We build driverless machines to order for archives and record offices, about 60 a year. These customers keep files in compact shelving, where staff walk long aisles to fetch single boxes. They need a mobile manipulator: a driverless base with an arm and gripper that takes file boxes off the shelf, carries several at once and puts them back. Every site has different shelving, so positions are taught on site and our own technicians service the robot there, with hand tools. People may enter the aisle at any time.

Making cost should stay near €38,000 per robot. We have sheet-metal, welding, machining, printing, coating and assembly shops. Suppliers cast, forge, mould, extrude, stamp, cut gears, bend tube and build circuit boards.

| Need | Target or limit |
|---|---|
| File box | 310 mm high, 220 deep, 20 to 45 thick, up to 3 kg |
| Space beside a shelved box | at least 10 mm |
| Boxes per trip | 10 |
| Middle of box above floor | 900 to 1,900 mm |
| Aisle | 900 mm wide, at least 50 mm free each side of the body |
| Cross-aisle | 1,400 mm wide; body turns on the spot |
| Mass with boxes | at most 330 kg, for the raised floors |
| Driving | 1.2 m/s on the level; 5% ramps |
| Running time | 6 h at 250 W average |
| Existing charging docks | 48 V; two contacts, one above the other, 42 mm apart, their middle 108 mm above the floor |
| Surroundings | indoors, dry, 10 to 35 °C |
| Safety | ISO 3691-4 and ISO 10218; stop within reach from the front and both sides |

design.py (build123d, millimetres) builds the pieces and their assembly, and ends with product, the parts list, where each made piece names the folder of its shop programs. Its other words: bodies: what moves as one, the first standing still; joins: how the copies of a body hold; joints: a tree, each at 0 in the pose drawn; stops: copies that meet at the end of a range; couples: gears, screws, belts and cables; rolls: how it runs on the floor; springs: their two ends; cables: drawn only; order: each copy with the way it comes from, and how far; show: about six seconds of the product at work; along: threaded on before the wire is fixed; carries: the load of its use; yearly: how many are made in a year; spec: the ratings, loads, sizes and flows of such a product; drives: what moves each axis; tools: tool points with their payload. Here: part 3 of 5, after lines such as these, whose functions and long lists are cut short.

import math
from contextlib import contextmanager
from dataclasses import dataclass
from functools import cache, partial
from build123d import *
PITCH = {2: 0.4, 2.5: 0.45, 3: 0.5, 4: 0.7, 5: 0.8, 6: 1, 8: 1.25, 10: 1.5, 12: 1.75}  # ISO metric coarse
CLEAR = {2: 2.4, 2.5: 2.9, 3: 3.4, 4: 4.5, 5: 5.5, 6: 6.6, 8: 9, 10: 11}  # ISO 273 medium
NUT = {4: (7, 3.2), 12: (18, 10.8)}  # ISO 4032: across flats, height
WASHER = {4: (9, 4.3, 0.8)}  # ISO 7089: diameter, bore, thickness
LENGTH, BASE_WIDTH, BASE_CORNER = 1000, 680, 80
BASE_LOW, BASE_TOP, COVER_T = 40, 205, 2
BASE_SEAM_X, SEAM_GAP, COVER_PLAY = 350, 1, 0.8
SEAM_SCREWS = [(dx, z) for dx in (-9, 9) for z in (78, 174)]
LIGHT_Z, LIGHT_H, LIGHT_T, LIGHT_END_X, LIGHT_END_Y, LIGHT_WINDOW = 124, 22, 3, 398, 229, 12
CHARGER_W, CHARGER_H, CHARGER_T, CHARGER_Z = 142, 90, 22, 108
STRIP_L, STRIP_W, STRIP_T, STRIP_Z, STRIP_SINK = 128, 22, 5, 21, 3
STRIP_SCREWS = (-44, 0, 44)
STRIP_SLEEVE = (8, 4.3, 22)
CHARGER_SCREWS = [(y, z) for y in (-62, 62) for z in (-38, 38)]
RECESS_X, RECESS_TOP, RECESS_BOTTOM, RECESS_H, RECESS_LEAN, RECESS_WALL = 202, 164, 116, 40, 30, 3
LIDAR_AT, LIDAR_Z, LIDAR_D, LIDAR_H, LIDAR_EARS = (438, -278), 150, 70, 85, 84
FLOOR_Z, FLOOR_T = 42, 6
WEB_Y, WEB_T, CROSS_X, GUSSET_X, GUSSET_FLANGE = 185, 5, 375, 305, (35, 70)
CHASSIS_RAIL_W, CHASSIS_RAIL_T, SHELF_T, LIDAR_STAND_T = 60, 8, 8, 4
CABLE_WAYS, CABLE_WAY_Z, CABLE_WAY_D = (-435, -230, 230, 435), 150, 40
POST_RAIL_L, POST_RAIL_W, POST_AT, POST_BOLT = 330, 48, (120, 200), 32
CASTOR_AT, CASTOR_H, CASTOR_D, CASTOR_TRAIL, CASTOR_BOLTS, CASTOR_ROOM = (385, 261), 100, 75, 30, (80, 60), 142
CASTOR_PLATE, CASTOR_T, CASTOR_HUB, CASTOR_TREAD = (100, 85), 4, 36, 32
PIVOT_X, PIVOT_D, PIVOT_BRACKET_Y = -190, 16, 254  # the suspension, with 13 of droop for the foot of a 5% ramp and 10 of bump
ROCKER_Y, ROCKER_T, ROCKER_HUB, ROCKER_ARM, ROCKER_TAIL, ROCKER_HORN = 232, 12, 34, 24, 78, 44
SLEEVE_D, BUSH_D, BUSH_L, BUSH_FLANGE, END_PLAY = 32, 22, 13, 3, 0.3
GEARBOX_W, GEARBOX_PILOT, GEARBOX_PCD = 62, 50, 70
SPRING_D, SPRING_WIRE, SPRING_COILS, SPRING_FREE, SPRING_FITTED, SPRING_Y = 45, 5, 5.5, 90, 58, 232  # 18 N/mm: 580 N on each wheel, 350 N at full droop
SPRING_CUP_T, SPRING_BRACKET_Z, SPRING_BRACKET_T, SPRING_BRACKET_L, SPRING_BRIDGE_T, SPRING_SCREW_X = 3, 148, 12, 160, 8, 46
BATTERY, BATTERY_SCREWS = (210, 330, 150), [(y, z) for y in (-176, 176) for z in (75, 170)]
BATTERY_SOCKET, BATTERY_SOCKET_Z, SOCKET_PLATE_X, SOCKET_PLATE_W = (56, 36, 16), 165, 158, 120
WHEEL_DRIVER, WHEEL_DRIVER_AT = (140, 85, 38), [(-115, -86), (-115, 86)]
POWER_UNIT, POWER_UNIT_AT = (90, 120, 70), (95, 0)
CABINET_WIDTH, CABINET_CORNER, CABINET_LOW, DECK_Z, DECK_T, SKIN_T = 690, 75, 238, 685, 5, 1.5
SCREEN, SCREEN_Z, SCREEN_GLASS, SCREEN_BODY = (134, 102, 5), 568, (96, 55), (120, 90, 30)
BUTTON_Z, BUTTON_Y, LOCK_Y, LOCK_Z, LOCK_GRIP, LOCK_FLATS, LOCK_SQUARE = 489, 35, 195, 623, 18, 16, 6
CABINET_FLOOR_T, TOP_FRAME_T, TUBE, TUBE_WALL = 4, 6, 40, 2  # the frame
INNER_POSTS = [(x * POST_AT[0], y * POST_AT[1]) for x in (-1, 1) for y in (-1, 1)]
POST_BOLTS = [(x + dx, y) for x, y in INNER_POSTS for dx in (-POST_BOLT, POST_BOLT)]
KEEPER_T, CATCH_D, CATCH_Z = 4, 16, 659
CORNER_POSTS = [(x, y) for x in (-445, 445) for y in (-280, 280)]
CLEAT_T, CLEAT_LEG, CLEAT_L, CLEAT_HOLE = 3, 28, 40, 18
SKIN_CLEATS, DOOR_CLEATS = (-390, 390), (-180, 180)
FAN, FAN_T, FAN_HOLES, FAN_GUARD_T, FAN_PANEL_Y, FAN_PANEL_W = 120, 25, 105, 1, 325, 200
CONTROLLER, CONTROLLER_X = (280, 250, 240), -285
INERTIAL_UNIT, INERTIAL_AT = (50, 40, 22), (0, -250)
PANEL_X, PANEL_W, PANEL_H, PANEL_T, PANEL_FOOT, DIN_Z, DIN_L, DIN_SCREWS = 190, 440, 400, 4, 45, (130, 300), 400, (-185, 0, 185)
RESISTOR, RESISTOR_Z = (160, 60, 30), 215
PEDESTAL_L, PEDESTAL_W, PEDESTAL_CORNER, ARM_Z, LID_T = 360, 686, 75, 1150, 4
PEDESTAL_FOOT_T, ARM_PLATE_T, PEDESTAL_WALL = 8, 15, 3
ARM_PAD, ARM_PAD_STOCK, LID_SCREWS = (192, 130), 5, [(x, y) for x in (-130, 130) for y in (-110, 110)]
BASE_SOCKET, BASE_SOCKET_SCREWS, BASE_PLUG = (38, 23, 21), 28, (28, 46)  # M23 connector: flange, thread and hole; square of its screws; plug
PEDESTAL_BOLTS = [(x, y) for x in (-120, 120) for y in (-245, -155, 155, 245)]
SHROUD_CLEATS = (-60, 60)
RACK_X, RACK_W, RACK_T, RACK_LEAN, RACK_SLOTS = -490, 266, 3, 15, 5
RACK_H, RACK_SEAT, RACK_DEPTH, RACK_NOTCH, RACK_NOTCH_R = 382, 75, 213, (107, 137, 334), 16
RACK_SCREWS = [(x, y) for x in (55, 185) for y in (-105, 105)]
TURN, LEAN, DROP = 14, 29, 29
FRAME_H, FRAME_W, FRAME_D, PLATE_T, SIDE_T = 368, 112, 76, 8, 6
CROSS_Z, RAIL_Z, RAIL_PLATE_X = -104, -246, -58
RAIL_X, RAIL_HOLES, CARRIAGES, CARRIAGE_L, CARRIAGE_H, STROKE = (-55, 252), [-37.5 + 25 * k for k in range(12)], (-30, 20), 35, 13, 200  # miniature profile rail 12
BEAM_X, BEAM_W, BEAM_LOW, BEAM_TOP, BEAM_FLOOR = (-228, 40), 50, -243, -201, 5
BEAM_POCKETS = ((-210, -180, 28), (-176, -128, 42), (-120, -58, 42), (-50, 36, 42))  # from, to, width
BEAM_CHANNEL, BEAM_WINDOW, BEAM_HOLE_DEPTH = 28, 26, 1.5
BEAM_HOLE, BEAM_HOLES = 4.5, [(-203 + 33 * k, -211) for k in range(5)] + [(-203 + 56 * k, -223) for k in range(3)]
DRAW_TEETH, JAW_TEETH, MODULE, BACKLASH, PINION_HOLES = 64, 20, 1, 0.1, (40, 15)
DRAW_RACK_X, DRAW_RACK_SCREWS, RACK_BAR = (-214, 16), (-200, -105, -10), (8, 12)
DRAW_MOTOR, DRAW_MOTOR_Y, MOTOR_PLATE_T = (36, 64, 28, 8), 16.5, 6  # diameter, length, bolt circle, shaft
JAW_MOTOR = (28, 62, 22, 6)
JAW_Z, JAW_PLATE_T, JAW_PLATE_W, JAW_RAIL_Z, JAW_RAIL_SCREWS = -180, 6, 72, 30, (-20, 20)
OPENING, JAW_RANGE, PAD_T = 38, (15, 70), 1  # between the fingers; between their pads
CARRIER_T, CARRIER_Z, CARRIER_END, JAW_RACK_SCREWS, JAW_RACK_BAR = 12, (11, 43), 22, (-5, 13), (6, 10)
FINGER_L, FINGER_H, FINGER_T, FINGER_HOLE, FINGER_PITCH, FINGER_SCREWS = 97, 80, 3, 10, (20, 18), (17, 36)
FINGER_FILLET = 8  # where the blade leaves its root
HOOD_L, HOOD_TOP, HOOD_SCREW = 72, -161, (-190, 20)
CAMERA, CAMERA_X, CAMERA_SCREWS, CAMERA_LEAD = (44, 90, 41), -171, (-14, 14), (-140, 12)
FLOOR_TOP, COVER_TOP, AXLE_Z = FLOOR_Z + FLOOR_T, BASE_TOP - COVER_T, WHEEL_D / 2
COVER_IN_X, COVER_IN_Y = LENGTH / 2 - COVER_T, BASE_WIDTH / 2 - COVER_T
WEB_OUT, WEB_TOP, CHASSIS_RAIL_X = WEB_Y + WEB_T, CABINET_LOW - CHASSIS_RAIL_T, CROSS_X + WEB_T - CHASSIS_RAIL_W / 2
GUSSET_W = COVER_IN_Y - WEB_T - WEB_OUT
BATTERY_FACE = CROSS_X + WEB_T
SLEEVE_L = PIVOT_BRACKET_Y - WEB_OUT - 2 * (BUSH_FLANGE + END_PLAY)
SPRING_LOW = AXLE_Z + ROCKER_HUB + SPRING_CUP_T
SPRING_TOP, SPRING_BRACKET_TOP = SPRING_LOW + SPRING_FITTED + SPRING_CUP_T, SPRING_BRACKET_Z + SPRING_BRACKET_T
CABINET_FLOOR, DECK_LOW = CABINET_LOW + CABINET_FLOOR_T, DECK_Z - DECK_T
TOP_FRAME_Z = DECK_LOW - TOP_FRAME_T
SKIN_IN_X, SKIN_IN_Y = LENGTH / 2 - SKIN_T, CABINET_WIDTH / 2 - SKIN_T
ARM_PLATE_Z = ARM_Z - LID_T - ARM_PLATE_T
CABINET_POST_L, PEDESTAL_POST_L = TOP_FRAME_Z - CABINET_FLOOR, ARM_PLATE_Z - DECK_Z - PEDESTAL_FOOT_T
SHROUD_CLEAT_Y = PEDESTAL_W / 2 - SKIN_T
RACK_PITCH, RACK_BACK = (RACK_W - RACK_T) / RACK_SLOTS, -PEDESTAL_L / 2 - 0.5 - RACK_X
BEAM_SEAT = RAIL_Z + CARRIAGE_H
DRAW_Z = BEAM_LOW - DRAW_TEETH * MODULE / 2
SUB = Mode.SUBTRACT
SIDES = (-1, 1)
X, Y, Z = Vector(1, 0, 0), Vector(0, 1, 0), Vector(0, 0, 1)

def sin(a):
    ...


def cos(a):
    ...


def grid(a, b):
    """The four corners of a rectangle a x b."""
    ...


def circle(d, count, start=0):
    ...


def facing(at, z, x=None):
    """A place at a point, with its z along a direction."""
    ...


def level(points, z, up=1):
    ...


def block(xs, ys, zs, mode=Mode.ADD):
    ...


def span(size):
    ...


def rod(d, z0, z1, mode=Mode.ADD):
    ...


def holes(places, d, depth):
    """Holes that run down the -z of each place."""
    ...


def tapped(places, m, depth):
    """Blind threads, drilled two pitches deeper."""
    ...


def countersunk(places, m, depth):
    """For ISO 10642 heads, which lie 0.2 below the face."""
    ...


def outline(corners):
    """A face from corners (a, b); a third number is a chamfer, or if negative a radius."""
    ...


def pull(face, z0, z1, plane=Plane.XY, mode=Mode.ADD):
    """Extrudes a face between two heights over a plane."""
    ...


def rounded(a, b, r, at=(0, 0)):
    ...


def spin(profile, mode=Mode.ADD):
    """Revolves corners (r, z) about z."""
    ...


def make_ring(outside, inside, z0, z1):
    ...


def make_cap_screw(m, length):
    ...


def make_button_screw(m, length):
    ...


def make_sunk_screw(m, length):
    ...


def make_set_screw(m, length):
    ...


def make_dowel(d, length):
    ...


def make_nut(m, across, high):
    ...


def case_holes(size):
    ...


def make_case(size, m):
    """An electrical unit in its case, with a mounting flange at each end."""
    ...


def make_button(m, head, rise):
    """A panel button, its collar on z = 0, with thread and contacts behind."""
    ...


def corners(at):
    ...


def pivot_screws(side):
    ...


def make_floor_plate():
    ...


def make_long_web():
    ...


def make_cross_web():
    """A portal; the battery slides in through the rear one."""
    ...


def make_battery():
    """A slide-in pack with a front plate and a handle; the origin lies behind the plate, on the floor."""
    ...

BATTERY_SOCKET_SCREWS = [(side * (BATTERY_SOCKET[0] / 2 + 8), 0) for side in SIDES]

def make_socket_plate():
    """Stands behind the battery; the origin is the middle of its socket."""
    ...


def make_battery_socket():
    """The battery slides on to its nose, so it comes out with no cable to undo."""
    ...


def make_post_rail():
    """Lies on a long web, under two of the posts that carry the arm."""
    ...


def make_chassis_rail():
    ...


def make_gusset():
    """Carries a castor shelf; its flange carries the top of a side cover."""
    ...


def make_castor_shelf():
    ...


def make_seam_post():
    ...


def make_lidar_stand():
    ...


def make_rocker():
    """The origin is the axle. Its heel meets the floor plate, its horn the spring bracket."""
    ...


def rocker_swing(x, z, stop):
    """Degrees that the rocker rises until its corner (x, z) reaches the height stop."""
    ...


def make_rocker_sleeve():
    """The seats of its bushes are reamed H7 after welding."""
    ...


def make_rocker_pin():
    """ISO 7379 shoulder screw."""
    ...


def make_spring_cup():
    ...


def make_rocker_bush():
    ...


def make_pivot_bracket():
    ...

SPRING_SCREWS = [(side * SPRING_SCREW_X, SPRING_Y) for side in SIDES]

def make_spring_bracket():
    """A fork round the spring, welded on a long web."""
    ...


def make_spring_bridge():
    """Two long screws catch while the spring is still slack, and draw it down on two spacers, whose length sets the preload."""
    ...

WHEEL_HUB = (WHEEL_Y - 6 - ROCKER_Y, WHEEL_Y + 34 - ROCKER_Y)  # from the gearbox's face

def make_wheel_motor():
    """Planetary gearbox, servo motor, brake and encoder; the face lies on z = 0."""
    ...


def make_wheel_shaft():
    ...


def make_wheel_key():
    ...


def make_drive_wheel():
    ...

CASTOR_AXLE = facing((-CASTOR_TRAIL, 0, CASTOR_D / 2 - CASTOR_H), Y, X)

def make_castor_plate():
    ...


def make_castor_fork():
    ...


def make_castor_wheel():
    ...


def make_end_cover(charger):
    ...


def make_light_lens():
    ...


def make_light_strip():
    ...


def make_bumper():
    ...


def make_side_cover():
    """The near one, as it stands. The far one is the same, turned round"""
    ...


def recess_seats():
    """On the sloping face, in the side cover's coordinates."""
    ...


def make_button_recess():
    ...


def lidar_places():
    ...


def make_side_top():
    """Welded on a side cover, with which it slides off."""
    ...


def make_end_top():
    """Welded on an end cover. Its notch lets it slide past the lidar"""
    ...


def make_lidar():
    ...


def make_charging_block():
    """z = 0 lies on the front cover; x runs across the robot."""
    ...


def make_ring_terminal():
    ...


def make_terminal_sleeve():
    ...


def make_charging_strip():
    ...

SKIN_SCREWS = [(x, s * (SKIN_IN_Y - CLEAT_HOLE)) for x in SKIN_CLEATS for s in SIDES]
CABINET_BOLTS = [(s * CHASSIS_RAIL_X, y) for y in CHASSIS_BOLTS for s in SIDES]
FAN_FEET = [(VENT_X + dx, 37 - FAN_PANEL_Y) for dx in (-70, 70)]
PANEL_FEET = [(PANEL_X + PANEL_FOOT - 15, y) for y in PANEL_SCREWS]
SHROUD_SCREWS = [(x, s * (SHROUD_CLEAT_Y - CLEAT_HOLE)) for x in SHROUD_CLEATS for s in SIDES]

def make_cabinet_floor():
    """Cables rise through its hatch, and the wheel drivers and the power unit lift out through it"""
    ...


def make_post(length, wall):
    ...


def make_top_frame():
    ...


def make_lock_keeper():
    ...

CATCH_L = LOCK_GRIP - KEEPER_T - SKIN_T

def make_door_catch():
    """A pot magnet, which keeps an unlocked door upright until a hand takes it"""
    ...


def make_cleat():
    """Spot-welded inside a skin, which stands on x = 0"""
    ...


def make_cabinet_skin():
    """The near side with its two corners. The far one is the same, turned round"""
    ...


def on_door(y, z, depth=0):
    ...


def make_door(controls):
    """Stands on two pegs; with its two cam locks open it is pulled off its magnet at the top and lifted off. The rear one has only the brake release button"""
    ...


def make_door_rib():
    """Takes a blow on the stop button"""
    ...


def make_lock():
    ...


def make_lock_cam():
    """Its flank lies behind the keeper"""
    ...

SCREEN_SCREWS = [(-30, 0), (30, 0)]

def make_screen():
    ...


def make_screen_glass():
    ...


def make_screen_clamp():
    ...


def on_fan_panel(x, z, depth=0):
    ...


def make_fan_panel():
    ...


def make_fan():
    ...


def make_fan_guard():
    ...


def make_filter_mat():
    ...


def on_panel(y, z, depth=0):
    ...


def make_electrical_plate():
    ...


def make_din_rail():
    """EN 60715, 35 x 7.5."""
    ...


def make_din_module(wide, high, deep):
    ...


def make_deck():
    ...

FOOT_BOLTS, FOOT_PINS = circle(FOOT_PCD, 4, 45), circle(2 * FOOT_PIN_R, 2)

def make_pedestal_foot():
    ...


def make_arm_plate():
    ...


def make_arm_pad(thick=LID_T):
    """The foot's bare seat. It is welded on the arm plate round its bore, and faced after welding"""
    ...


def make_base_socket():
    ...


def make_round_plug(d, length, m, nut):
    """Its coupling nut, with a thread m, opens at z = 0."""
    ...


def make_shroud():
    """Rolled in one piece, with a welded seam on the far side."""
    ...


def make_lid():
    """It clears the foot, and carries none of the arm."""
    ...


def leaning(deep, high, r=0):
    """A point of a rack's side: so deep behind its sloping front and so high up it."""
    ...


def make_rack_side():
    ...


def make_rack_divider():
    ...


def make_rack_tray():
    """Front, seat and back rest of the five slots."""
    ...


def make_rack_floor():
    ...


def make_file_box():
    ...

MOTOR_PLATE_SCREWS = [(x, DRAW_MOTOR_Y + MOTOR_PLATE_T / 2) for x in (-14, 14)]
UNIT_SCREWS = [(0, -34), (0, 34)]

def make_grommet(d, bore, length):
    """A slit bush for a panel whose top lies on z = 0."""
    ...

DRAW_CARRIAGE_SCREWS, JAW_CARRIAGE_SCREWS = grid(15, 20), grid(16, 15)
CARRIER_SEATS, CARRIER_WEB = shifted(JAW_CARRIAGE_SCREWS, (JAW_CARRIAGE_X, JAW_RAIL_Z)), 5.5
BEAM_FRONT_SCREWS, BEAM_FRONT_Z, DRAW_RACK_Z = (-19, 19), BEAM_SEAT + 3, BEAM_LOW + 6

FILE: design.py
def make_slide_beam():
    with BuildPart() as beam:
        block(BEAM_X, span(BEAM_W), (BEAM_LOW, BEAM_TOP))
        block(BEAM_X, span(BEAM_CHANNEL), (BEAM_LOW, BEAM_SEAT), SUB)
        for a, b, wide in BEAM_POCKETS:
            pull(rounded(b - a, wide, 6.5, ((a + b) / 2, 0)), BEAM_SEAT + BEAM_FLOOR, BEAM_TOP, mode=SUB)
        for a, b, _ in BEAM_POCKETS[1:3]:  # ahead of the carriages the floor is cut away, to save weight
            pull(rounded(b - a - 2, BEAM_WINDOW, 6.5, ((a + b) / 2, 0)), BEAM_SEAT, BEAM_TOP, mode=SUB)
        holes(level([(c + x, y) for c in CARRIAGES for x, y in DRAW_CARRIAGE_SCREWS], BEAM_SEAT + BEAM_FLOOR), CLEAR[3], BEAM_FLOOR)
        holes([facing((x, -BEAM_W / 2, z), -Y) for x, z in BEAM_HOLES], BEAM_HOLE, BEAM_HOLE_DEPTH)
        tapped([facing((BEAM_X[0], y, BEAM_FRONT_Z), (-1, 0, 0)) for y in BEAM_FRONT_SCREWS], 4, 12)
        holes([facing((x, BEAM_W / 2, DRAW_RACK_Z), (0, 1, 0)) for x in DRAW_RACK_SCREWS], 3, 11)
        tapped(level([(HOOD_SCREW[0], s * HOOD_SCREW[1]) for s in SIDES], BEAM_TOP), 3, 8)
    return beam.part


def gear_outline(teeth):
    """Involute teeth, 20 degrees, one of them on +x."""
    pitch = teeth * MODULE / 2
    base, tip, root = pitch * cos(20), pitch + MODULE, pitch - 1.25 * MODULE

    def half(r):
        a = math.acos(min(1, base / r))
        return (math.pi * MODULE - BACKLASH) / (4 * pitch) + math.tan(math.radians(20)) - math.radians(20) - math.tan(a) + a

    def at(r, a):
        return Vector(r * math.cos(a), r * math.sin(a))

    start = max(base, root)
    radii, edges = [start + (tip - start) * k / 2 for k in range(3)], []
    for k in range(teeth):
        a, step = 2 * math.pi * k / teeth, 2 * math.pi / teeth
        edges += [Edge.make_three_point_arc(*(at(r, a + way * half(r)) for r in radii)) for way in SIDES]
        edges += [Edge.make_line(at(root, a + way * half(start)), at(start, a + way * half(start))) for way in SIDES if start > root]
        edges += [Edge.make_line(at(tip, a - half(tip)), at(tip, a + half(tip))), Edge.make_line(at(root, a + half(start)), at(root, a + step - half(start)))]
    return Face(Wire(edges))


DRAW_PINION, JAW_PINION = (DRAW_TEETH, DRAW_MOTOR[3], 7, 20, 18), (JAW_TEETH, JAW_MOTOR[3], 6, 16, 14)  # teeth, bore, face width, hub, length


def pinion_profile(teeth, bore, wide, hub, length):
    return [(bore / 2 + 0.005, 0, 0.3), ((teeth / 2 + 1) * MODULE, 0), ((teeth / 2 + 1) * MODULE, wide), (hub / 2, wide), (hub / 2, length, 0.4), (bore / 2 + 0.005, length, 0.3)]


def pinion_screw(teeth, bore, wide, hub, length, depth=0):
    return facing((hub / 2 - depth, 0, length - 3.5), (1, 0, 0), (0, 0, 1))


def make_pinion(*sizes):
    teeth, bore, wide, hub, length = sizes
    with BuildPart() as pinion:
        spin(pinion_profile(*sizes))
        pull(Face(Wire.make_circle(teeth * MODULE), [gear_outline(teeth).outer_wire()]), 0, wide, mode=SUB)
        holes([pinion_screw(*sizes)], 4, hub / 2 - 1)
        if teeth == DRAW_TEETH:  # to save weight
            holes(level(circle(PINION_HOLES[0], 6, 30), wide), PINION_HOLES[1], wide)
    return pinion.part


def rack_gaps(ends):
    """A gap lies on x = 0."""
    step = math.pi * MODULE
    return [k * step for k in range(math.ceil((ends[0] + 1.5) / step), math.floor((ends[1] - 1.5) / step) + 1)]


def make_gear_rack(ends, bar, screws, screw_y, hole):
    """The pitch line is the x axis and the teeth point to -y"""
    half, slope = (math.pi * MODULE + BACKLASH) / 4, math.tan(math.radians(20))
    teeth = [(x + way * (half - slope * y), y) for x in rack_gaps(ends) for way, y in ((-1, -MODULE), (-1, 1.25 * MODULE), (1, 1.25 * MODULE), (1, -MODULE))]
    with BuildPart() as rack:
        pull(outline([(ends[0], -MODULE), *teeth, (ends[1], -MODULE), (ends[1], bar[1] - MODULE), (ends[0], bar[1] - MODULE)]), 0, bar[0])
        holes(level([(x, screw_y) for x in screws], bar[0]), hole, bar[0])
    return rack.part


DRAW_RACK = (DRAW_RACK_X, RACK_BAR, DRAW_RACK_SCREWS, DRAW_RACK_Z - BEAM_LOW, CLEAR[3])
JAW_RACK = ((1.5 - OPENING / 2, CARRIER_END - 1.5), JAW_RACK_BAR, JAW_RACK_SCREWS, 5.5, 3)


def make_gear_motor(d, length, pcd, shaft):
    with BuildPart() as motor:
        spin([(shaft / 2 + 0.05, 2), (shaft, 2), (shaft, 0), (d / 2, 0, 0.5), (d / 2, -0.5 * length), (d / 2 - 0.5, -0.5 * length), (d / 2 - 0.5, -length, 1), (0, -length), (0, -8), (shaft / 2 + 0.05, -8)])
        holes(level(circle(pcd, 4, 45), 0), 3, 6)
    return motor.part


def make_motor_shaft(shaft, length):
    with BuildPart() as axle:
        rod(shaft, -7.9, length)
        block((shaft / 2 - 0.5, shaft), span(shaft), (length - 10, length), SUB)
    return axle.part


def motor_seat(motor, z):
    rod(2 * motor[3] + 0.1, 0, z, SUB)
    countersunk(level(circle(motor[2], 4, 45), z), 3, z)


def make_motor_plate():
    """The origin is the draw motor's face; y runs up to the rail plate"""
    top = RAIL_Z - PLATE_T - DRAW_Z
    with BuildPart() as plate:
        pull(outline([(-21, top), (-21, -20, -8), (21, -20, -8), (21, top)]), 0, MOTOR_PLATE_T)
        motor_seat(DRAW_MOTOR, MOTOR_PLATE_T)
        tapped([facing((x, top, MOTOR_PLATE_T / 2), (0, 1, 0)) for x, y in MOTOR_PLATE_SCREWS], 3, 5.5)
    return plate.part


JAW_PLATE_SCREWS = [(y, BEAM_FRONT_Z - JAW_Z) for y in BEAM_FRONT_SCREWS]


def make_jaw_plate():
    """The origin is the jaw motor's face; y is up, z points along the fingers."""
    t = JAW_PLATE_T
    with BuildPart() as plate:
        pull(outline([(x * JAW_PLATE_W / 2, y, -3) for x, y in ((-1, BEAM_LOW - JAW_Z), (1, BEAM_LOW - JAW_Z), (1, JAW_RAIL_Z + 8), (-1, JAW_RAIL_Z + 8))]), 0, t)
        pull(rounded(16, 2 * (BEAM_SEAT - BEAM_LOW), 3.5, (0, BEAM_LOW - JAW_Z)), 0, t, mode=SUB)  # passes over the rail
        motor_seat(JAW_MOTOR, t)
        countersunk(level(JAW_PLATE_SCREWS, t), 4, t)
        countersunk(level([(x, s * JAW_RAIL_Z) for x in JAW_RAIL_SCREWS for s in SIDES], 0, -1), 4, t)
    return plate.part


def carrier_finger_screws(depth=0):
    return [facing((-OPENING / 2 - depth, y, CARRIER_T / 2), (-1, 0, 0)) for y in FINGER_SCREWS]


def make_jaw_carrier():
    """Sits on a carriage (z = 0), and carries a rack behind and a finger at its end."""
    rack = [(x, JAW_TEETH * MODULE / 2 + JAW_RACK[3]) for x in JAW_RACK_SCREWS]
    with BuildPart() as carrier:
        block((-OPENING / 2, CARRIER_END), CARRIER_Z, (0, CARRIER_T))
        holes(level(CARRIER_SEATS, CARRIER_T), CLEAR[3], CARRIER_T)
        holes(level(CARRIER_SEATS, CARRIER_T), 6, CARRIER_T - CARRIER_WEB)
        holes(level(rack, CARRIER_T), CLEAR[3], CARRIER_T)
        holes(level(rack, CARRIER_T), 6, CARRIER_T - 5)
        tapped(carrier_finger_screws(), 3, 6.5)
    return carrier.part


FINGER_ROOT = CARRIER_T + 1


def finger_holes(t):
    with Locations((FINGER_ROOT + FINGER_L - 17 - 1.5 * FINGER_PITCH[0], 0)), GridLocations(*FINGER_PITCH, 4, 4):
        rod(FINGER_HOLE, 0, t, SUB)


def make_finger():
    """x runs along the finger from the carrier's back, y up from the jaws' middle."""
    root, h = FINGER_ROOT, FINGER_H / 2
    with BuildPart() as finger:
        pull(outline([(0, CARRIER_Z[0], -2), (root, CARRIER_Z[0], -FINGER_FILLET), (root, -h, -3), (root + FINGER_L, -h, -7), (root + FINGER_L, h, -7), (root + 8, h, -2), (root + 3, h + 4, -2), (0, h + 4, -2)]), 0, FINGER_T)
        finger_holes(FINGER_T)
        holes(level([(CARRIER_T / 2, y) for y in FINGER_SCREWS], FINGER_T), CLEAR[3], FINGER_T)
    return finger.part


def make_finger_pad():
    """Lines a finger's inner face, for grip on card"""
    with BuildPart() as pad:
        pull(rounded(FINGER_L - 10, FINGER_H - 4, 5, (FINGER_ROOT + FINGER_L / 2 + 3, 0)), 0, PAD_T)
        finger_holes(PAD_T)
    return pad.part


def make_motor_hood():
    x0, x1 = BEAM_X[0] + 0.3, BEAM_X[0] + HOOD_L
    seats = [(HOOD_SCREW[0], s * HOOD_SCREW[1]) for s in SIDES]
    with BuildPart() as hood:
        block((x0, x1), span(BEAM_W), (BEAM_TOP, HOOD_TOP))
        chamfer(hood.edges().group_by(Axis.Z)[-1].sort_by(Axis.X)[1:], 2)
        block((x0, x1 - 2.5), span(BEAM_W - 5), (BEAM_TOP, HOOD_TOP - 2.5), SUB)
        with Locations(*seats):
            rod(9, BEAM_TOP, HOOD_TOP - 2.2)
        holes(level(seats, HOOD_TOP), 6.2, HOOD_TOP - BEAM_TOP - 4)
        holes(level(seats, BEAM_TOP + 4), CLEAR[3], 4)
        block((x1 - 3, x1), span(8), (BEAM_TOP, BEAM_TOP + 8), SUB)  # cable way
    return hood.part


CAMERA_TOP_SCREWS = [(0, -37), (0, 37)]


def make_camera():
    with BuildPart() as camera:
        block(span(CAMERA[0]), span(CAMERA[1]), (0, CAMERA[2]))
        fillet(camera.edges().filter_by(Axis.X), 5)
        pull(rounded(78, 20, 4, (0, CAMERA[2] / 2)), -CAMERA[0] / 2, 1 - CAMERA[0] / 2, Plane.YZ, SUB)
        holes(level([(0, y) for y in CAMERA_SCREWS], 0, -1), 4, 7)
        holes(level(CAMERA_TOP_SCREWS, CAMERA[2]), 3, 6)
    return camera.part


def make_camera_window():
    with BuildPart() as window:
        pull(rounded(78, 20, 4, (0, CAMERA[2] / 2)), -CAMERA[0] / 2, 1 - CAMERA[0] / 2, Plane.YZ)
    return window.part


def make_camera_plate():
    """Guards the camera's top and spreads its heat."""
    with BuildPart() as plate:
        pull(rounded(CAMERA[0] - 6, CAMERA[1] - 4, 4), 0, 3)
        pull(rounded(14, 60, 6), 0, 3, mode=SUB)
        holes(level(CAMERA_TOP_SCREWS, 3), CLEAR[3], 3)
    return plate.part


def make_small_unit(size, socket):
    """A potted electronic unit with two lugs."""
    with BuildPart() as unit:
        pull(rounded(size[0] - 10, size[1], 3), 0, size[2])
        pull(rounded(12, 78, 3), 0, 3)
        holes(level(UNIT_SCREWS, 3), CLEAR[3], 3)
        if socket:
            rod(12, size[2], size[2] + 10)
    return unit.part


# ---------------------------------------------------------------- the parts list, and the order in which the robot goes together
PIECES, MAKERS, PLACES = {}, {}, {}
BODIES, JOINS, JOINTS, COUPLES, DRIVES, STOPS, SPRINGS, WHEELS = {"frame": []}, [], [], [], [], [], [], []
GROUPS, STEPS = [], [[]]
STEEL, SHEET, ALLOY, BENDING_ALLOY, CASTING = "mild steel S235", "steel DC01", "aluminium 6061-T6", "aluminium 5052-H32", "aluminium A356"
WHITE, BLACK, BLUE, GREY, BRIGHT = "#f4f4f4 paint", "#1d1e1f paint", "#1c2fb0 paint", "#8d9093 paint", "#bfc1c3 paint"
ANODISED = "aluminium"


def numbers(v):
    return [round(c, 4) for c in v]


def point(place, *at):
    return (place * Pos(*at)).position


def axis(place, *way):
    return point(place, *(way or (0, 0, 1))) - place.position


def thread(d, place, length, male=False, pitch=None):
    return {"male": male, "d": d, "pitch": pitch or PITCH[d], "from": numbers(place.position), "to": numbers(point(place, 0, 0, -length))}


def threads(d, places, length):
    return [thread(d, place, length) for place in places]


def made(name, maker, material, finish, **more):
    MAKERS[name], PIECES[name] = maker, {"folder": name.lower().replace(" ", "_"), "material": material, "finish": finish, **more}
    return name


def bought(name, maker, sold_as, material=None, finish=None, grams=None, **more):
    MAKERS[name], PIECES[name] = maker, {k: v for k, v in {"bought": sold_as, "material": material, "finish": finish, "grams": grams, **more}.items() if v}
    return name


def copy_of(name, place, body):
    PLACES.setdefault(name, []).append(place)
    BODIES.setdefault(body, []).append(f"{name}-{len(PLACES[name])}")
    return BODIES[body][-1]


def step(names, way, travel, **how):
    move = how or ({"from": numbers(way), "travel": travel} if STEPS[-1] or len(STEPS) == 1 else {})
    STEPS[-1].append({"put": list(names), **move})


def fit(name, place=Location(), way=None, travel=60, body="frame", weld=(), glue=(), press=(), clamp=(), rests=(), **how):
    """Puts one copy in its place. It comes from way, or else from its own +z."""
    new = copy_of(name, place, body)
    step([new], axis(place) if way is None else way, travel, **how)
    for kind, others in (("weld", weld), ("glue", glue), ("press", press), ("clamp", clamp), ("rests", rests)):
        JOINS.extend([new, other, kind] for other in ([others] if isinstance(others, str) else others))
    return new


def fit_unit(parts, way, travel):
    """The fixed and the moving parts of a bought unit go in together."""
    names = [copy_of(*part) for part in parts]
    step(names, way, travel)
    return names


def fit_all(name, places, travel, body="frame"):
    """Copies that come from their own +z; those that point the same way go in at one step."""
    ways = {}
    for place in places:
        ways.setdefault(tuple(numbers(axis(place))), []).append(copy_of(name, place, body))
    for way, names in ways.items():
        step(names, way, travel)
    return [new for names in ways.values() for new in names]


def screw(kind, m, length):
    """Every screw and nut is set with medium-strength threadlocker."""
    standard, maker = {"Cap": ("ISO4762", make_cap_screw), "Button": ("ISO7380", make_button_screw), "Countersunk": ("ISO10642", make_sunk_screw), "Set": ("ISO4026", make_set_screw)}[kind]
    return bought(f"{kind} screw M{m}x{length}", partial(maker, m, length), f"{standard} M{m}x{length}")


def screws(kind, m, length, places, body="frame", on=Location(), room=1):
    return fit_all(screw(kind, m, length), [on * place * Pos(0, 0, -0.2 * (kind == "Countersunk")) for place in places], length + room, body)


def dowel(d, length):
    return bought(f"Dowel pin {d}x{length}", partial(make_dowel, d, length), f"ISO2338 {d}x{length}")


def nut(m):
    return bought(f"Nut M{m}", partial(make_nut, m, *NUT[m]), f"ISO4032 M{m}")


def washer(m):
    outside, bore, thick = WASHER[m]
    return bought(f"Washer M{m}", partial(make_ring, outside, bore, 0, thick), f"ISO7089 M{m}")


def panel_nut(m, pitch):
    return bought(f"Panel nut M{m}", partial(make_nut, m, m + 3, 3), f"panel nut M{m}x{pitch}", "brass", "nickel", round(m / 5.5, 1), threads=[thread(m, Pos(0, 0, 3), 3, pitch=pitch)])


def steel_ring(outside, inside, length):
    """Its grams."""
    return round(math.pi / 4 * (outside ** 2 - inside ** 2) * length * 0.0075, 1)


@contextmanager
def aside(name, way, travel=60, **how):
    """What is fitted in here is built on the bench first."""
    STEPS.append([])
    yield
    GROUPS.append({"group": name, "steps": STEPS.pop()})
    step(["@" + name], way, travel, **how)


def joint(name, on, moves, at, way, kind="hinge", **more):
    JOINTS.append({"name": name, "type": kind, "on": on, "moves": moves, "at": numbers(at), "axis": numbers(way), **more})


def fit_case(name, size, m, length, place, sold_as, finish, grams, travel=260):
    fit(bought(name, partial(make_case, size, m), sold_as, "steel case with electronics", finish, grams), place, travel=travel)
    screws("Cap", m, length, level(case_holes(size), 3), on=place)


def fit_button(name, sold_as, colour, m, head, rise, place, panel):
    pitch = 1.5 if m > 20 else 1
    fit(bought(name, partial(make_button, m, head, rise), sold_as, "PA6-GF30", colour + " plastic", 2 * head, threads=[thread(m, Location(), 14, True, pitch)]), place, travel=40)
    fit(panel_nut(m, pitch), place * Pos(0, 0, -panel) * Rot(180, 0, 0), travel=36)


def fit_grommet(d, bore, length, place, plate, body="frame"):
    fit(bought(f"Grommet {d}x{length}", partial(make_grommet, d, bore, length), f"slit cable grommet {d} x {bore}, {length} mm panel", "rubber EPDM", "black rubber", round(d * d * length / 1200, 1)), place, travel=length + 3, body=body, press=plate)


def upright(y):
    """For a plate drawn in x and z, whose thickness runs toward -y."""
    return facing((0, y, 0), -Y, X)


HALF_TURNS = [Location(), Rot(0, 0, 180)]
QUADRANTS = [Location(), Rot(180, 0, 0), Rot(0, 0, 180), Rot(0, 180, 0)]
BATTERY_DOCK = facing((SOCKET_PLATE_X + WEB_T, 0, BATTERY_SOCKET_Z), X, Y)

def fit_chassis():
    """MIG-welded, then powder-coated."""
    ways, brackets = [], {}
    floor = fit(made("Floor plate", make_floor_plate, STEEL, GREY), Pos(0, 0, FLOOR_Z))
    made("Long web", make_long_web, STEEL, GREY)
    webs = {side: fit("Long web", upright(y), Z, weld=floor) for side, y in ((-1, -WEB_Y), (1, WEB_OUT))}
    for end in SIDES:
        cross = fit(made("Cross web", make_cross_web, STEEL, GREY), facing((end * CROSS_X, 0, 0), X * end, Y * end), Z, 200, weld=[floor, *webs.values()])
        fit(made("Chassis rail", make_chassis_rail, STEEL, GREY), Pos(end * CHASSIS_RAIL_X, 0, WEB_TOP), weld=[cross, *webs.values()])
    for side, turn in zip((1, -1), HALF_TURNS):
        fit(made("Post rail", make_post_rail, STEEL, GREY), Pos(0, side * POST_AT[1], WEB_TOP), weld=webs[side])
        brackets[side] = fit(made("Spring bracket", make_spring_bracket, STEEL, GREY), turn * Pos(0, 0, SPRING_BRACKET_Z), Y * side, weld=webs[side])
    fit(made("Socket plate", make_socket_plate, STEEL, GREY), BATTERY_DOCK, Z, 200, weld=floor)
    for quadrant in QUADRANTS:
        end, side, _ = (round(c) for c in point(quadrant, 1, 1, 0))
        turn = HALF_TURNS[end < 0]
        gusset = fit(made("Gusset", make_gusset, STEEL, GREY), Pos(end * GUSSET_X, side * (WEB_OUT + GUSSET_W / 2), 0) * turn, Y * side, 160, weld=[floor, webs[side]])
        shelf = fit(made("Castor shelf", make_castor_shelf, STEEL, GREY), Pos(0, 0, CASTOR_H + SHELF_T / 2) * quadrant, Y * side, 160, weld=[gusset, webs[side]])
        fit(made("Seam post", make_seam_post, STEEL, GREY), turn * upright(end * side * (COVER_IN_Y - WEB_T / 2)), Y * side, weld=[floor, gusset, shelf])
        if end != side:
            fit(made("Lidar stand", make_lidar_stand, STEEL, GREY), lidar_places()[end < 0], travel=120, weld=shelf)
        ways += [(facing((GUSSET_X + WEB_T, side * (WEB_OUT + GUSSET_W / 2), CABLE_WAY_Z), X), gusset)] * (end > 0)
    ways += [(facing((x, side * WEB_OUT, CABLE_WAY_Z), Y * side), webs[side]) for x in CABLE_WAYS for side in SIDES]
    for place, web in ways:
        fit_grommet(CABLE_WAY_D, CABLE_WAY_D - 5, WEB_T, place, web)
    return floor, brackets


def fit_castors():
    sold_as = "heavy swivel castor, top plate 100 x 85, 75 x 32 polyurethane, ball bearings, 150 kg"
    bought("Castor plate", make_castor_plate, sold_as, "steel", "zinc steel", 330)
    bought("Castor fork", make_castor_fork, sold_as, "steel", "zinc steel", 340)
    bought("Castor wheel", make_castor_wheel, sold_as, "polyurethane on aluminium", "black plastic", 210)
    for k, (x, y) in enumerate(corners(CASTOR_AT), 1):
        top = Pos(x, y, CASTOR_H) * HALF_TURNS[1]
        wheel = fit_unit([("Castor plate", top, "frame"), ("Castor fork", top, f"castor {k}"), ("Castor wheel", top, f"castor wheel {k}")], -Z, 80)[2]
        for dx, dy in grid(*CASTOR_BOLTS):  # from below, past the axle bolt
            fit(screw("Button", 8, 12), facing((x + dx, y + dy, CASTOR_H - CASTOR_T), -Z), path=[[0, 0, -14], [0, dy / 2, 0], [0, 0, -60]])
        joint(f"swivel {k}", "frame", f"castor {k}", top.position, Z)
        joint(f"castor wheel {k}", f"castor {k}", f"castor wheel {k}", (top * CASTOR_AXLE).position, Y)
        WHEELS.append([f"castor wheel {k}", wheel])


def fit_wheel_unit(side, floor, bracket):
    hand, out = "left" if side < 0 else "right", Y * side
    rocker, wheel = f"{hand} rocker", f"{hand} wheel"
    face = facing((0, side * ROCKER_Y, AXLE_Z), out, X)
    pivot = facing((PIVOT_X, side * WEB_OUT, AXLE_Z), out, X)
    sleeve_at = pivot * Pos(0, 0, BUSH_FLANGE + END_PLAY)
    sold_as = "servo gear motor 48 V 400 W, planetary 20 to 1, 23 N m, with brake and encoder"
    bought("Wheel gear motor", make_wheel_motor, sold_as, "steel and aluminium", "black paint", 2900, threads=threads(5, level(circle(GEARBOX_PCD, 4, 45), 0), 10))
    bought("Wheel gear motor shaft", make_wheel_shaft, sold_as, "alloy steel", "bright steel", 300, threads=[thread(6, Pos(0, 0, WHEEL_HUB[1] - 1), 16)])
    made("Spring cup", make_spring_cup, STEEL, GREY)
    with aside(f"{hand} wheel unit", out, 340):
        arm = fit(made("Rocker", make_rocker, STEEL, GREY), Pos(0, 0, AXLE_Z) * upright(side * (ROCKER_Y + ROCKER_T / 2) + ROCKER_T / 2), body=rocker)
        sleeve = fit(made("Rocker sleeve", make_rocker_sleeve, STEEL, GREY), sleeve_at, body=rocker, weld=arm)
        fit("Spring cup", Pos(0, side * SPRING_Y, AXLE_Z + ROCKER_HUB), body=rocker, weld=arm)
        for place in (sleeve_at * Pos(0, 0, SLEEVE_L), sleeve_at * Rot(180, 0, 0)):
            fit(bought("Rocker bush", make_rocker_bush, "flanged sintered bush 16 x 22 x 16, flange 28 x 3", "sintered bronze", "bronze", 24), place, body=rocker, press=sleeve)
        motor = fit_unit([("Wheel gear motor", face, rocker), ("Wheel gear motor shaft", face, wheel)], -out, 80)
        screws("Cap", 5, 20, level(circle(GEARBOX_PCD, 4, 45), ROCKER_T), rocker, face)
        fit(bought("Wheel key", make_wheel_key, "parallel key DIN 6885 6 x 6 x 28", "steel C45", "bright steel", 8), face, X, 12, wheel)
        tyre = fit(bought("Drive wheel", make_drive_wheel, "drive wheel 180 x 50, polyurethane on cast iron, keyed bore 20", "polyurethane on cast iron", "black plastic", 3400), face, body=wheel)
        fit(bought("Wheel washer", partial(make_ring, 30, 6.6, 0, 3), "shaft end washer 6.6 x 30 x 3", "steel", "zinc steel", 16), face * Pos(0, 0, WHEEL_HUB[1]), body=wheel)
        screws("Cap", 6, 16, [Pos(0, 0, WHEEL_HUB[1] + 3)], wheel, face)
    fit(made("Pivot bracket", make_pivot_bracket, STEEL, GREY), Pos(PIVOT_X, side * PIVOT_BRACKET_Y, 0) * HALF_TURNS[side < 0], out, 100)
    screws("Cap", 6, 12, level(pivot_screws(side), FLOOR_TOP + FLOOR_T))
    fit(bought("Rocker pin", make_rocker_pin, "hardened shoulder screw 16 x 70, M12, to ISO 7379", "alloy steel", "blackened steel", 160, threads=[thread(12, Pos(0, 0, -4), 14, True)]), pivot, travel=110)
    fit(nut(12), pivot * Pos(0, 0, -WEB_T) * Rot(180, 0, 0), travel=20)
    spring = fit(made("Wheel spring", partial(make_ring, SPRING_D, SPRING_D - 2 * SPRING_WIRE, 0, SPRING_FITTED), "spring steel", "blackened steel"), Pos(0, side * SPRING_Y, SPRING_LOW), travel=100)
    turn, spacer = HALF_TURNS[side < 0], SPRING_TOP - SPRING_BRACKET_TOP
    bought("Spring spacer", partial(make_ring, 16, 8.4, 0, spacer), f"round spacer M8 x {spacer}, bore 8.4, outside 16, steel", "steel", "zinc steel", steel_ring(16, 8.4, spacer))
    fit_all("Spring spacer", [turn * p for p in level(SPRING_SCREWS, SPRING_BRACKET_TOP)], 40)
    with aside(f"{hand} spring seat", Z, 20):
        bridge = fit(made("Spring bridge", make_spring_bridge, STEEL, GREY), turn * Pos(0, 0, SPRING_TOP))
        fit("Spring cup", facing((0, side * SPRING_Y, SPRING_TOP), -Z), weld=bridge)
    screws("Button", 8, 60, level(SPRING_SCREWS, SPRING_TOP + SPRING_BRIDGE_T), on=turn)
    droop, bump = round(rocker_swing(ROCKER_TAIL, -ROCKER_ARM, FLOOR_TOP), 2), round(rocker_swing(ROCKER_TAIL, ROCKER_HORN, SPRING_BRACKET_Z), 2)
    joint(rocker, "frame", rocker, pivot.position, -Y, range=[droop, bump])
    joint(wheel, rocker, wheel, face.position, Y)
    STOPS.extend([{"joint": rocker, "at": droop, "between": [arm, floor]}, {"joint": rocker, "at": bump, "between": [arm, bracket]}])
    SPRINGS.append({"copy": spring, "from": [rocker, [0, side * SPRING_Y, SPRING_LOW]], "to": ["frame", [0, side * SPRING_Y, SPRING_LOW + SPRING_FITTED]]})
    DRIVES.append({"joint": wheel, "by": motor, "rated": 23, "peak": 68, "speed": 900, "brake": True})
    WHEELS.append([wheel, tyre])


CHARGER = on_door(0, CHARGER_Z)
SIDE_COVERS = [turn * upright(-COVER_IN_Y) for turn in HALF_TURNS]


def charging_lug(side):
    """It is clamped to its strip through a brass sleeve, so no plastic lies in the contact and the screw carries no current."""
    return CHARGER * facing((side * STRIP_SCREWS[0], side * STRIP_Z, CHARGER_T - STRIP_SINK - STRIP_SLEEVE[2]), -Z, X * side)


def fit_base_covers():
    for end, turn in zip((1, -1), HALF_TURNS):
        with aside("rear cover" if end > 0 else "front cover", X * end, 180):
            cover = fit(made("Rear cover" if end > 0 else "Front cover", partial(make_end_cover, end < 0), SHEET, WHITE), turn)
            fit(made("End top", make_end_top, SHEET, WHITE), turn * Pos(0, 0, COVER_TOP), weld=cover)
            for quadrant in QUADRANTS[:2]:
                place = Pos(0, 0, LIGHT_Z) * turn * quadrant
                out = axis(place, 1, 1, 0).normalized()
                lens = fit(made("Light lens", make_light_lens, "acrylic", "#14f014 plastic"), place, out, glue=cover)
                fit(bought("Light strip", make_light_strip, "flexible LED strip 24 V 2 W, green", "polyimide, coated with polyurethane", "#14f014 plastic", 4), place, -out, 20, glue=lens)
            fit(bought("Bumper", make_bumper, "safety edge 20 x 10, self-adhesive, 8k2, with two corner bends", "rubber EPDM", "black rubber", 190), turn, X * end, 180, glue=cover)
            if end < 0:
                fit(made("Charging block", make_charging_block, "acetal (POM)", "black plastic"), CHARGER)
                screws("Button", 4, 12, level(CHARGER_SCREWS, -COVER_T, -1), on=CHARGER)
                for side in SIDES:
                    place = CHARGER * Pos(0, side * STRIP_Z, CHARGER_T - STRIP_SINK)
                    fit(made("Charging strip", make_charging_strip, "brass C360", "brass"), place)
                    for x in STRIP_SCREWS:
                        screws("Countersunk", 4, 35 if x == side * STRIP_SCREWS[0] else 30, level([(x, 0)], STRIP_T), on=place)
                    sold_as, lug = "crimp ring terminal M4, yellow, 4-6 mm2", charging_lug(side)
                    fit(bought("Contact sleeve", partial(make_ring, *STRIP_SLEEVE[:2], -STRIP_SLEEVE[2], 0), "round spacer M4 x 22, bore 4.3, outside 8, brass", "brass", "nickel", 6.7), lug, travel=40)
                    fit_unit([(bought("Ring terminal", make_ring_terminal, sold_as, "copper, tinned", "tin", 1.5), lug, "frame"),
                              (bought("Terminal sleeve", make_terminal_sleeve, sold_as, "pvc", "yellow plastic", 0.2), lug, "frame")], axis(lug), 14)
                    seats = [lug * Pos(0, 0, 1)] + [CHARGER * p for p in level([(x, side * STRIP_Z) for x in STRIP_SCREWS if x != side * STRIP_SCREWS[0]], 0, -1)]
                    fit_all(washer(4), seats, 14)
                    fit_all(nut(4), [seat * Pos(0, 0, WASHER[4][2]) for seat in seats], 14)
    for k, place in enumerate(SIDE_COVERS):
        with aside(f"side cover {k + 1}", axis(place), 170):
            cover = fit(made("Side cover", make_side_cover, SHEET, WHITE), place)
            fit(made("Side top", make_side_top, SHEET, WHITE), HALF_TURNS[k] * Pos(0, 0, COVER_TOP), weld=cover)
            fit(made("Button recess", make_button_recess, "PA12", WHITE), place, -axis(place), 180, glue=cover)
            start, reset, stop = (place * seat for seat in recess_seats())
            fit_button("Start button", "push button 16 mm, green, 1 NO, 24 V 2 A", "#18a038", 16, 16, 7, start, RECESS_WALL)
            fit_button("Reset button", "push button 16 mm, blue, 1 NO, 24 V 2 A", "#1868b8", 16, 16, 7, reset, RECESS_WALL)
            fit_button("Base stop button", "emergency stop button 16 mm, 30 mm head, twist release, 2 NC, 24 V 3 A", "#d83838", 16, 30, 22, stop, RECESS_WALL)
        screws("Button", 4, 8, level([(s * (BASE_SEAM_X + dx), z) for s in SIDES for dx, z in SEAM_SCREWS], COVER_T), on=place)


def fit_base():
    floor, brackets = fit_chassis()
    fit_castors()
    for side in SIDES:
        fit_wheel_unit(side, floor, brackets[side])
    for at in WHEEL_DRIVER_AT:
        fit_case("Wheel driver", WHEEL_DRIVER, 4, 8, Pos(*at, FLOOR_TOP) * Rot(0, 0, 90), "servo drive 48 V, 12 A rated, 36 A peak, CAN, safe torque off, safe brake output", "black paint", 550)
    sold_as = "battery disconnect unit 48 V: 80 A fuse, main relay with precharge and an on/off input, 20 A charging relay, CAN"
    fit_case("Power unit", POWER_UNIT, 4, 8, Pos(*POWER_UNIT_AT, FLOOR_TOP), sold_as, "dark grey paint", 900)
    fit(bought("Battery socket", make_battery_socket, "floating blind-mate drawer connector, 2 x 100 A and 6 signal contacts, finger-proof", "PA6-GF30", "black plastic", 120), BATTERY_DOCK, travel=40)
    screws("Button", 4, 8, level(BATTERY_SOCKET_SCREWS, 3), on=BATTERY_DOCK)
    sold_as = "slide-in LiFePO4 battery pack 48 V 40 Ah, with protection and management board, thermistors, CAN and a blind-mate plug"
    fit(bought("Battery", make_battery, sold_as, "steel case with cells", "#2a4f8f paint", 19000), Pos(BATTERY_FACE, 0, FLOOR_TOP), X, 340)
    screws("Cap", 5, 8, [facing((BATTERY_FACE + 3, y, z), X) for y, z in BATTERY_SCREWS])
    for place in lidar_places():
        fit(bought("Lidar", make_lidar, "safety laser scanner 24 V 4 W, 270 degrees, two safe outputs, scan data by Ethernet", "aluminium", "#12509c paint", 450), place, travel=100)
        screws("Cap", 4, 8, level([(x, 0) for x in span(LIDAR_EARS)], 4), on=place)
    fit_base_covers()


# name, what it is sold as, width, height, depth, grams, colour, rail, place along it
DIN_MODULES = [("Terminal block", "fuse terminal blocks 16 mm2 with slow fuses 25 A, 25 A, 30 A and 16 A, a small one with 0.5 A, and four plain ones", 76, 60, 50, 235, "grey", 0, -140),
               ("Isolator", "DC circuit breaker and isolator, 2 poles, 63 A", 36, 85, 75, 260, "white", 0, -80),
               ("Converter fuse", "fuse holder 10 x 38 with a 10 A DC fuse", 18, 80, 62, 60, "white", 0, -48),
               *(("Contactor", "safety contactor 63 A DC, 24 V coil, mirror contacts", 55, 90, 105, 800, "dark grey", 0, y) for y in (-5, 55)),
               ("Converter 24 V", "DC converter 48 V to 24 V, 10 A", 40, 125, 114, 760, "light grey", 0, 120),
               ("Precharge unit", "precharge unit 48 V: 10 ohm 50 W resistor, 6 A fuse and a relay with a 24 V coil and a mirror contact", 30, 90, 75, 180, "grey", 0, 162),
               ("Safety controller", "safety controller 24 V, 24 inputs, 8 outputs, 2 relay outputs, Ethernet", 90, 100, 115, 600, "yellow", 1, -135),
               ("IO module", "input and output module 24 V, EtherCAT", 50, 100, 75, 200, "light grey", 1, -60),
               ("Ethernet switch", "Ethernet switch 24 V, 8 ports, with Wi-Fi client", 54, 115, 95, 500, "dark grey", 1, 30),
               ("Converter 12 V", "DC converter 48 V to 12 V, 10 A", 32, 125, 105, 510, "light grey", 1, 100)]


def fit_cleat(at, inward, up, skin):
    return fit(made("Cleat", make_cleat, SHEET, WHITE), facing(at, Z * up, inward), inward, weld=skin)


def fit_door(turn, controls, floor):
    out = axis(turn, -1, 0, 0)
    for y in DOOR_CLEATS:
        fit(dowel(4, 10), turn * Pos(CLEAT_HOLE - SKIN_IN_X, y, CABINET_LOW), travel=20, press=floor)
    seat = turn * on_door(0, CATCH_Z, LOCK_GRIP - KEEPER_T)
    catch = fit(bought("Door catch", make_door_catch, f"pot magnet {CATCH_D} x {CATCH_L}, M4, 40 N", "steel pot with a neodymium magnet", "nickel", 17, threads=[thread(4, facing((0, 0, 0), -Z), 7)]), seat, travel=30)
    fit(screw("Button", 4, 10), seat * facing((0, 0, -KEEPER_T), -Z), path=[numbers(out * -180), [0, 0, 100]])
    with aside("front door" if controls else "rear door", out, path=[[0, 0, 7], numbers(out * 80)]):
        door = fit(made("Front door" if controls else "Rear door", partial(make_door, controls), SHEET, WHITE), turn)
        JOINS.append([door, catch, "magnet"])
        for y in DOOR_CLEATS:
            JOINS.append([fit_cleat(point(turn, -SKIN_IN_X, y, CABINET_FLOOR), -out, 1, door), floor, "rests"])
        locks = [turn * on_door(side * LOCK_Y, LOCK_Z) for side in SIDES]
        for place in locks:
            fit(bought("Door lock", make_lock, "quarter-turn cam lock 19 x 18, keyed", "zinc", "chrome", 60, threads=[thread(19, Location(), LOCK_GRIP, True, 1), thread(4, facing((0, 0, -LOCK_GRIP - 1.8), -Z), 10)]), place)
            fit(panel_nut(19, 1), place * Pos(0, 0, -SKIN_T) * Rot(180, 0, 0))
        if controls:
            fit(made("Door rib", make_door_rib, SHEET, WHITE), way=X, weld=door)
            place, sold_as = on_door(0, SCREEN_Z), "touch panel 4.3 inch, 24 V 5 W, Ethernet"
            screen = fit_unit([(bought("Screen", make_screen, sold_as, "PC-ABS", "#2c2c2c plastic", 260, threads=threads(4, level(SCREEN_SCREWS, -SCREEN_BODY[2], -1), 8)), place, "frame"),
                      (bought("Screen glass", make_screen_glass, sold_as, "glass", "#737373 plastic", 20), place, "frame")], out, 60)
            JOINS.append([*screen, "glue"])
            fit(made("Screen clamp", make_screen_clamp, SHEET, "zinc steel"), place, -out)
            screws("Button", 4, 8, level(SCREEN_SCREWS, -SCREEN_BODY[2] - SKIN_T, -1), on=place)
            fit_button("Cabinet stop button", "emergency stop button 22 mm, 30 mm head, twist release, 2 NC, 24 V 3 A", "#d83838", 22, 30, 22, on_door(0, BUTTON_Z), SKIN_T)
            for side in SIDES:
                fit_button("Power button", "push button 12 mm, red, 1 NO, 24 V 2 A", "#b82830", 12, 12, 8, on_door(side * BUTTON_Y, BUTTON_Z), SKIN_T)
        else:
            fit_button("Release button", "push button 16 mm, black, hold to run, 2 NO, 24 V 2 A", "#202020", 16, 16, 7, turn * on_door(0, LOCK_Z), SKIN_T)
    through_the_top = [numbers(out * -180), [0, 0, 100]]
    for place in locks:
        fit(bought("Lock cam", make_lock_cam, "cam 50 for a quarter-turn lock", "steel", "zinc steel", 13), place, path=through_the_top)
        fit(screw("Button", 4, 8), place * facing((0, 0, -LOCK_GRIP - 2), -Z), path=through_the_top)


def fit_electrics():
    fit_case("Inertial unit", INERTIAL_UNIT, 4, 8, Pos(*INERTIAL_AT, CABINET_FLOOR), "inertial measuring unit 24 V 1 W, CAN", "#d86a18 paint", 80, 40)
    place = Pos(CONTROLLER_X, 0, CABINET_FLOOR) * Rot(0, 0, 90)
    fit(bought("Controller", partial(make_case, CONTROLLER, 4), "robot controller for base, arm and vision, 12 V 100 W, EtherCAT and CAN", "steel case with electronics", "dark grey paint", 9000), place, -X, 380)
    screws("Cap", 4, 8, level(case_holes(CONTROLLER), 3), on=place)
    with aside("electrical plate", X, 340):
        fit(made("Electrical plate", make_electrical_plate, BENDING_ALLOY, ANODISED))
        fit_case("Braking resistor", RESISTOR, 4, 8, on_panel(0, RESISTOR_Z, -PANEL_T) * Rot(0, 180, 0), "braking resistor 5 ohm 200 W in an aluminium case, with chopper and cut-out", "aluminium", 480, 40)
        rails = []
        for z in DIN_Z:
            rails.append(fit(bought("DIN rail", make_din_rail, "DIN rail EN 60715 35 x 7.5, 400 long", "steel", "zinc steel", 130), on_panel(0, z)))
            screws("Button", 4, 6, level([(x, 0) for x in DIN_SCREWS], 1), on=on_panel(0, z))
        for name, sold_as, wide, high, deep, grams, colour, rail, y in DIN_MODULES:
            fit(bought(name, partial(make_din_module, wide, high, deep), sold_as + ", with rail clamp", "PA6 case with electrics", colour + " plastic", grams), on_panel(y, DIN_Z[rail]), Y, DIN_L / 2 + wide - y, clamp=rails[rail])
    screws("Cap", 4, 8, level(PANEL_FEET, CABINET_FLOOR + PANEL_T))
    for k, turn in enumerate(HALF_TURNS, 1):  # the near fan blows in, the far one out
        out = axis(turn, 0, -1, 0)
        with aside(f"fan panel {k}", out, 80):
            panel = fit(made("Fan panel", make_fan_panel, BENDING_ALLOY, ANODISED), turn)
            fit(bought("Fan", make_fan, "axial fan 120 x 120 x 25, 24 V 4 W, 135 m3/h", "PBT-GF30", "black plastic", 170), turn * on_fan_panel(0, 0, PANEL_T))
            fit(bought("Fan guard", make_fan_guard, "stamped finger guard for a 120 mm fan", "steel", "chrome", 30), turn * on_fan_panel(0, 0, PANEL_T + FAN_T))
            screws("Cap", 4, 30, level(grid(FAN_HOLES, FAN_HOLES), FAN_T + FAN_GUARD_T), on=turn * on_fan_panel(0, 0, PANEL_T))
            fit(bought("Filter mat", make_filter_mat, "filter mat G3, 190 x 190 x 10, self-adhesive rim", "foam", "dark grey plastic", 12), turn * on_fan_panel(0, 0, -10), out, glue=panel)
        screws("Cap", 4, 8, level(FAN_FEET, CABINET_FLOOR + PANEL_T), on=turn)


def fit_cabinet():
    with aside("cabinet", Z, 80):
        floor = fit(made("Cabinet floor", make_cabinet_floor, STEEL, GREY), Pos(0, 0, CABINET_LOW))
        made("Cabinet post", partial(make_post, CABINET_POST_L, TUBE_WALL), STEEL, GREY)
        posts = [fit("Cabinet post", Pos(x, y, CABINET_FLOOR), weld=floor) for x, y in INNER_POSTS + CORNER_POSTS]
        top = fit(made("Top frame", make_top_frame, STEEL, GREY), Pos(0, 0, TOP_FRAME_Z), weld=posts)
        for turn in HALF_TURNS:
            fit(made("Lock keeper", make_lock_keeper, STEEL, GREY), turn * facing((LOCK_GRIP - KEEPER_T - LENGTH / 2, 0, 0), X, Y), axis(turn, -1, 0, 0), weld=top)
        fit_electrics()
        for k, turn in enumerate(HALF_TURNS, 1):
            out = axis(turn, 0, -1, 0)
            with aside(f"skin {k}", out, 140):
                skin = fit(made("Cabinet skin", make_cabinet_skin, SHEET, WHITE), turn)
                for x in SKIN_CLEATS:
                    for z, up in ((CABINET_FLOOR, 1), (TOP_FRAME_Z, -1)):
                        fit_cleat(point(turn, x, -SKIN_IN_Y, z), -out, up, skin)
        for place in level(SKIN_SCREWS, CABINET_FLOOR + CLEAT_T) + level(SKIN_SCREWS, TOP_FRAME_Z - CLEAT_T, -1):  # from inside, through the doorways
            x, y, _ = place.position
            fit(screw("Button", 4, 8), place, path=[numbers(axis(place) * 60), [0, math.copysign(120, -y), 0], [math.copysign(160, x), 0, 0]])
    screws("Cap", 8, 12, level(CABINET_BOLTS, CABINET_FLOOR))
    for x, y in POST_BOLTS:  # down through the top frame's middle, and round the post
        fit(screw("Cap", 8, 12), Pos(x, y, CABINET_FLOOR), path=[[0, 0, 30], [0, math.copysign(TUBE, -y), 0], [-x, 0, 0], [0, 0, CABINET_POST_L]])
    for turn in HALF_TURNS:
        fit_door(turn, turn is HALF_TURNS[0], floor)
    fit(made("Deck", make_deck, BENDING_ALLOY, BLACK), Pos(0, 0, DECK_LOW))


def fit_pedestal():
    with aside("pedestal frame", Z):
        plate = fit(made("Arm plate", make_arm_plate, STEEL, GREY), Pos(0, 0, ARM_PLATE_Z))
        fit(made("Arm pad", make_arm_pad, STEEL, GREY), Pos(0, 0, ARM_Z - LID_T), weld=plate)
        made("Pedestal post", partial(make_post, PEDESTAL_POST_L, PEDESTAL_WALL), STEEL, GREY)
        posts = [fit("Pedestal post", Pos(x, y, DECK_Z + PEDESTAL_FOOT_T), -Z, weld=plate) for x, y in INNER_POSTS]
        for k in (0, 2):
            fit(made("Pedestal foot", make_pedestal_foot, STEEL, GREY), Pos(INNER_POSTS[k][0], 0, DECK_Z), -Z, weld=posts[k:k + 2])
    screws("Cap", 6, 20, level(PEDESTAL_BOLTS, DECK_Z + PEDESTAL_FOOT_T))
    with aside("shroud", Z, 480):
        shroud = fit(made("Shroud", make_shroud, SHEET, WHITE))
        for x in SHROUD_CLEATS:
            for side in SIDES:
                fit_cleat((x, side * SHROUD_CLEAT_Y, DECK_Z), Y * -side, 1, shroud)
    screws("Cap", 5, 14, level(SHROUD_SCREWS, DECK_Z + CLEAT_T))
    for x, y in FOOT_PINS:
        fit(dowel(6, 24), Pos(x, y, ARM_Z - 16), travel=30, press=plate)
    fit(made("Lid", make_lid, BENDING_ALLOY, BLACK), Pos(0, 0, ARM_Z - LID_T))
    fit_all(bought("Lid screw", partial(make_sunk_screw, 4, 12), "ISO10642 M4x12", finish="blackened steel"), level(LID_SCREWS, ARM_Z - 0.2), 13)
    place, sold_as = Pos(0, 0, ARM_Z - LID_T), "circular connector M23, keyed, 2 x 30 A and 4 signal contacts"
    fit(bought("Base socket", make_base_socket, sold_as + ": flange socket", "zinc", "nickel", 70, threads=[thread(BASE_SOCKET[1], Pos(0, 0, 20), 10, True, 1)]), place)
    screws("Cap", 4, 12, level(grid(BASE_SOCKET_SCREWS, BASE_SOCKET_SCREWS), 3), on=place)
    fit(bought("Base plug", partial(make_round_plug, *BASE_PLUG, BASE_SOCKET[1], 10), sold_as + ": cable plug", "zinc", "nickel", 90, threads=[thread(BASE_SOCKET[1], facing((0, 0, 0), -Z), 10, pitch=1)]), place * Pos(0, 0, 10), travel=15)


def fit_racks():
    for k, turn in enumerate(HALF_TURNS, 1):
        rack = turn * Pos(RACK_X, 0, DECK_Z)
        slope = rack * Pos(leaning(RACK_DEPTH, RACK_SEAT)[0], 0, leaning(RACK_DEPTH, RACK_SEAT)[1]) * Rot(0, RACK_LEAN, 0)
        with aside(f"rack {k}", axis(turn, -1, 0, 0), 330):
            tray = fit(made("Rack tray", make_rack_tray, BENDING_ALLOY, BLACK), rack)
            for n in range(1, RACK_SLOTS):
                fit(made("Rack divider", make_rack_divider, BENDING_ALLOY, BLACK), rack * upright((n - RACK_SLOTS / 2) * RACK_PITCH), axis(slope, -1, 0, 0), 230, weld=tray)
            sides = [fit(made("Rack side", make_rack_side, BENDING_ALLOY, BLACK), rack * upright(s * (RACK_W - RACK_T) / 2), axis(turn, 0, s, 0), weld=tray) for s in SIDES]
            fit(made("Rack floor", make_rack_floor, BENDING_ALLOY, BLACK), rack, -Z, weld=sides)
        screws("Cap", 5, 14, level(RACK_SCREWS, RACK_T), on=rack)
        for n in range(RACK_SLOTS):
            fit(bought("File box", make_file_box, "archive file box 310 x 220 x 30, with papers", "card", "#8a6a4a paint", 1000, prop=True), slope * Pos(0, (n + 0.5 - RACK_SLOTS / 2) * RACK_PITCH, 0), axis(slope, -1, 0, 0), 230, rests=tray)


AHEAD, ASIDE = Vector(-cos(TURN), sin(TURN), 0), Vector(-sin(TURN), -cos(TURN), 0)
UPPER_WAY, FORE_WAY = AHEAD * sin(LEAN) + Z * cos(LEAN), AHEAD * sin(DROP) - Z * cos(DROP)
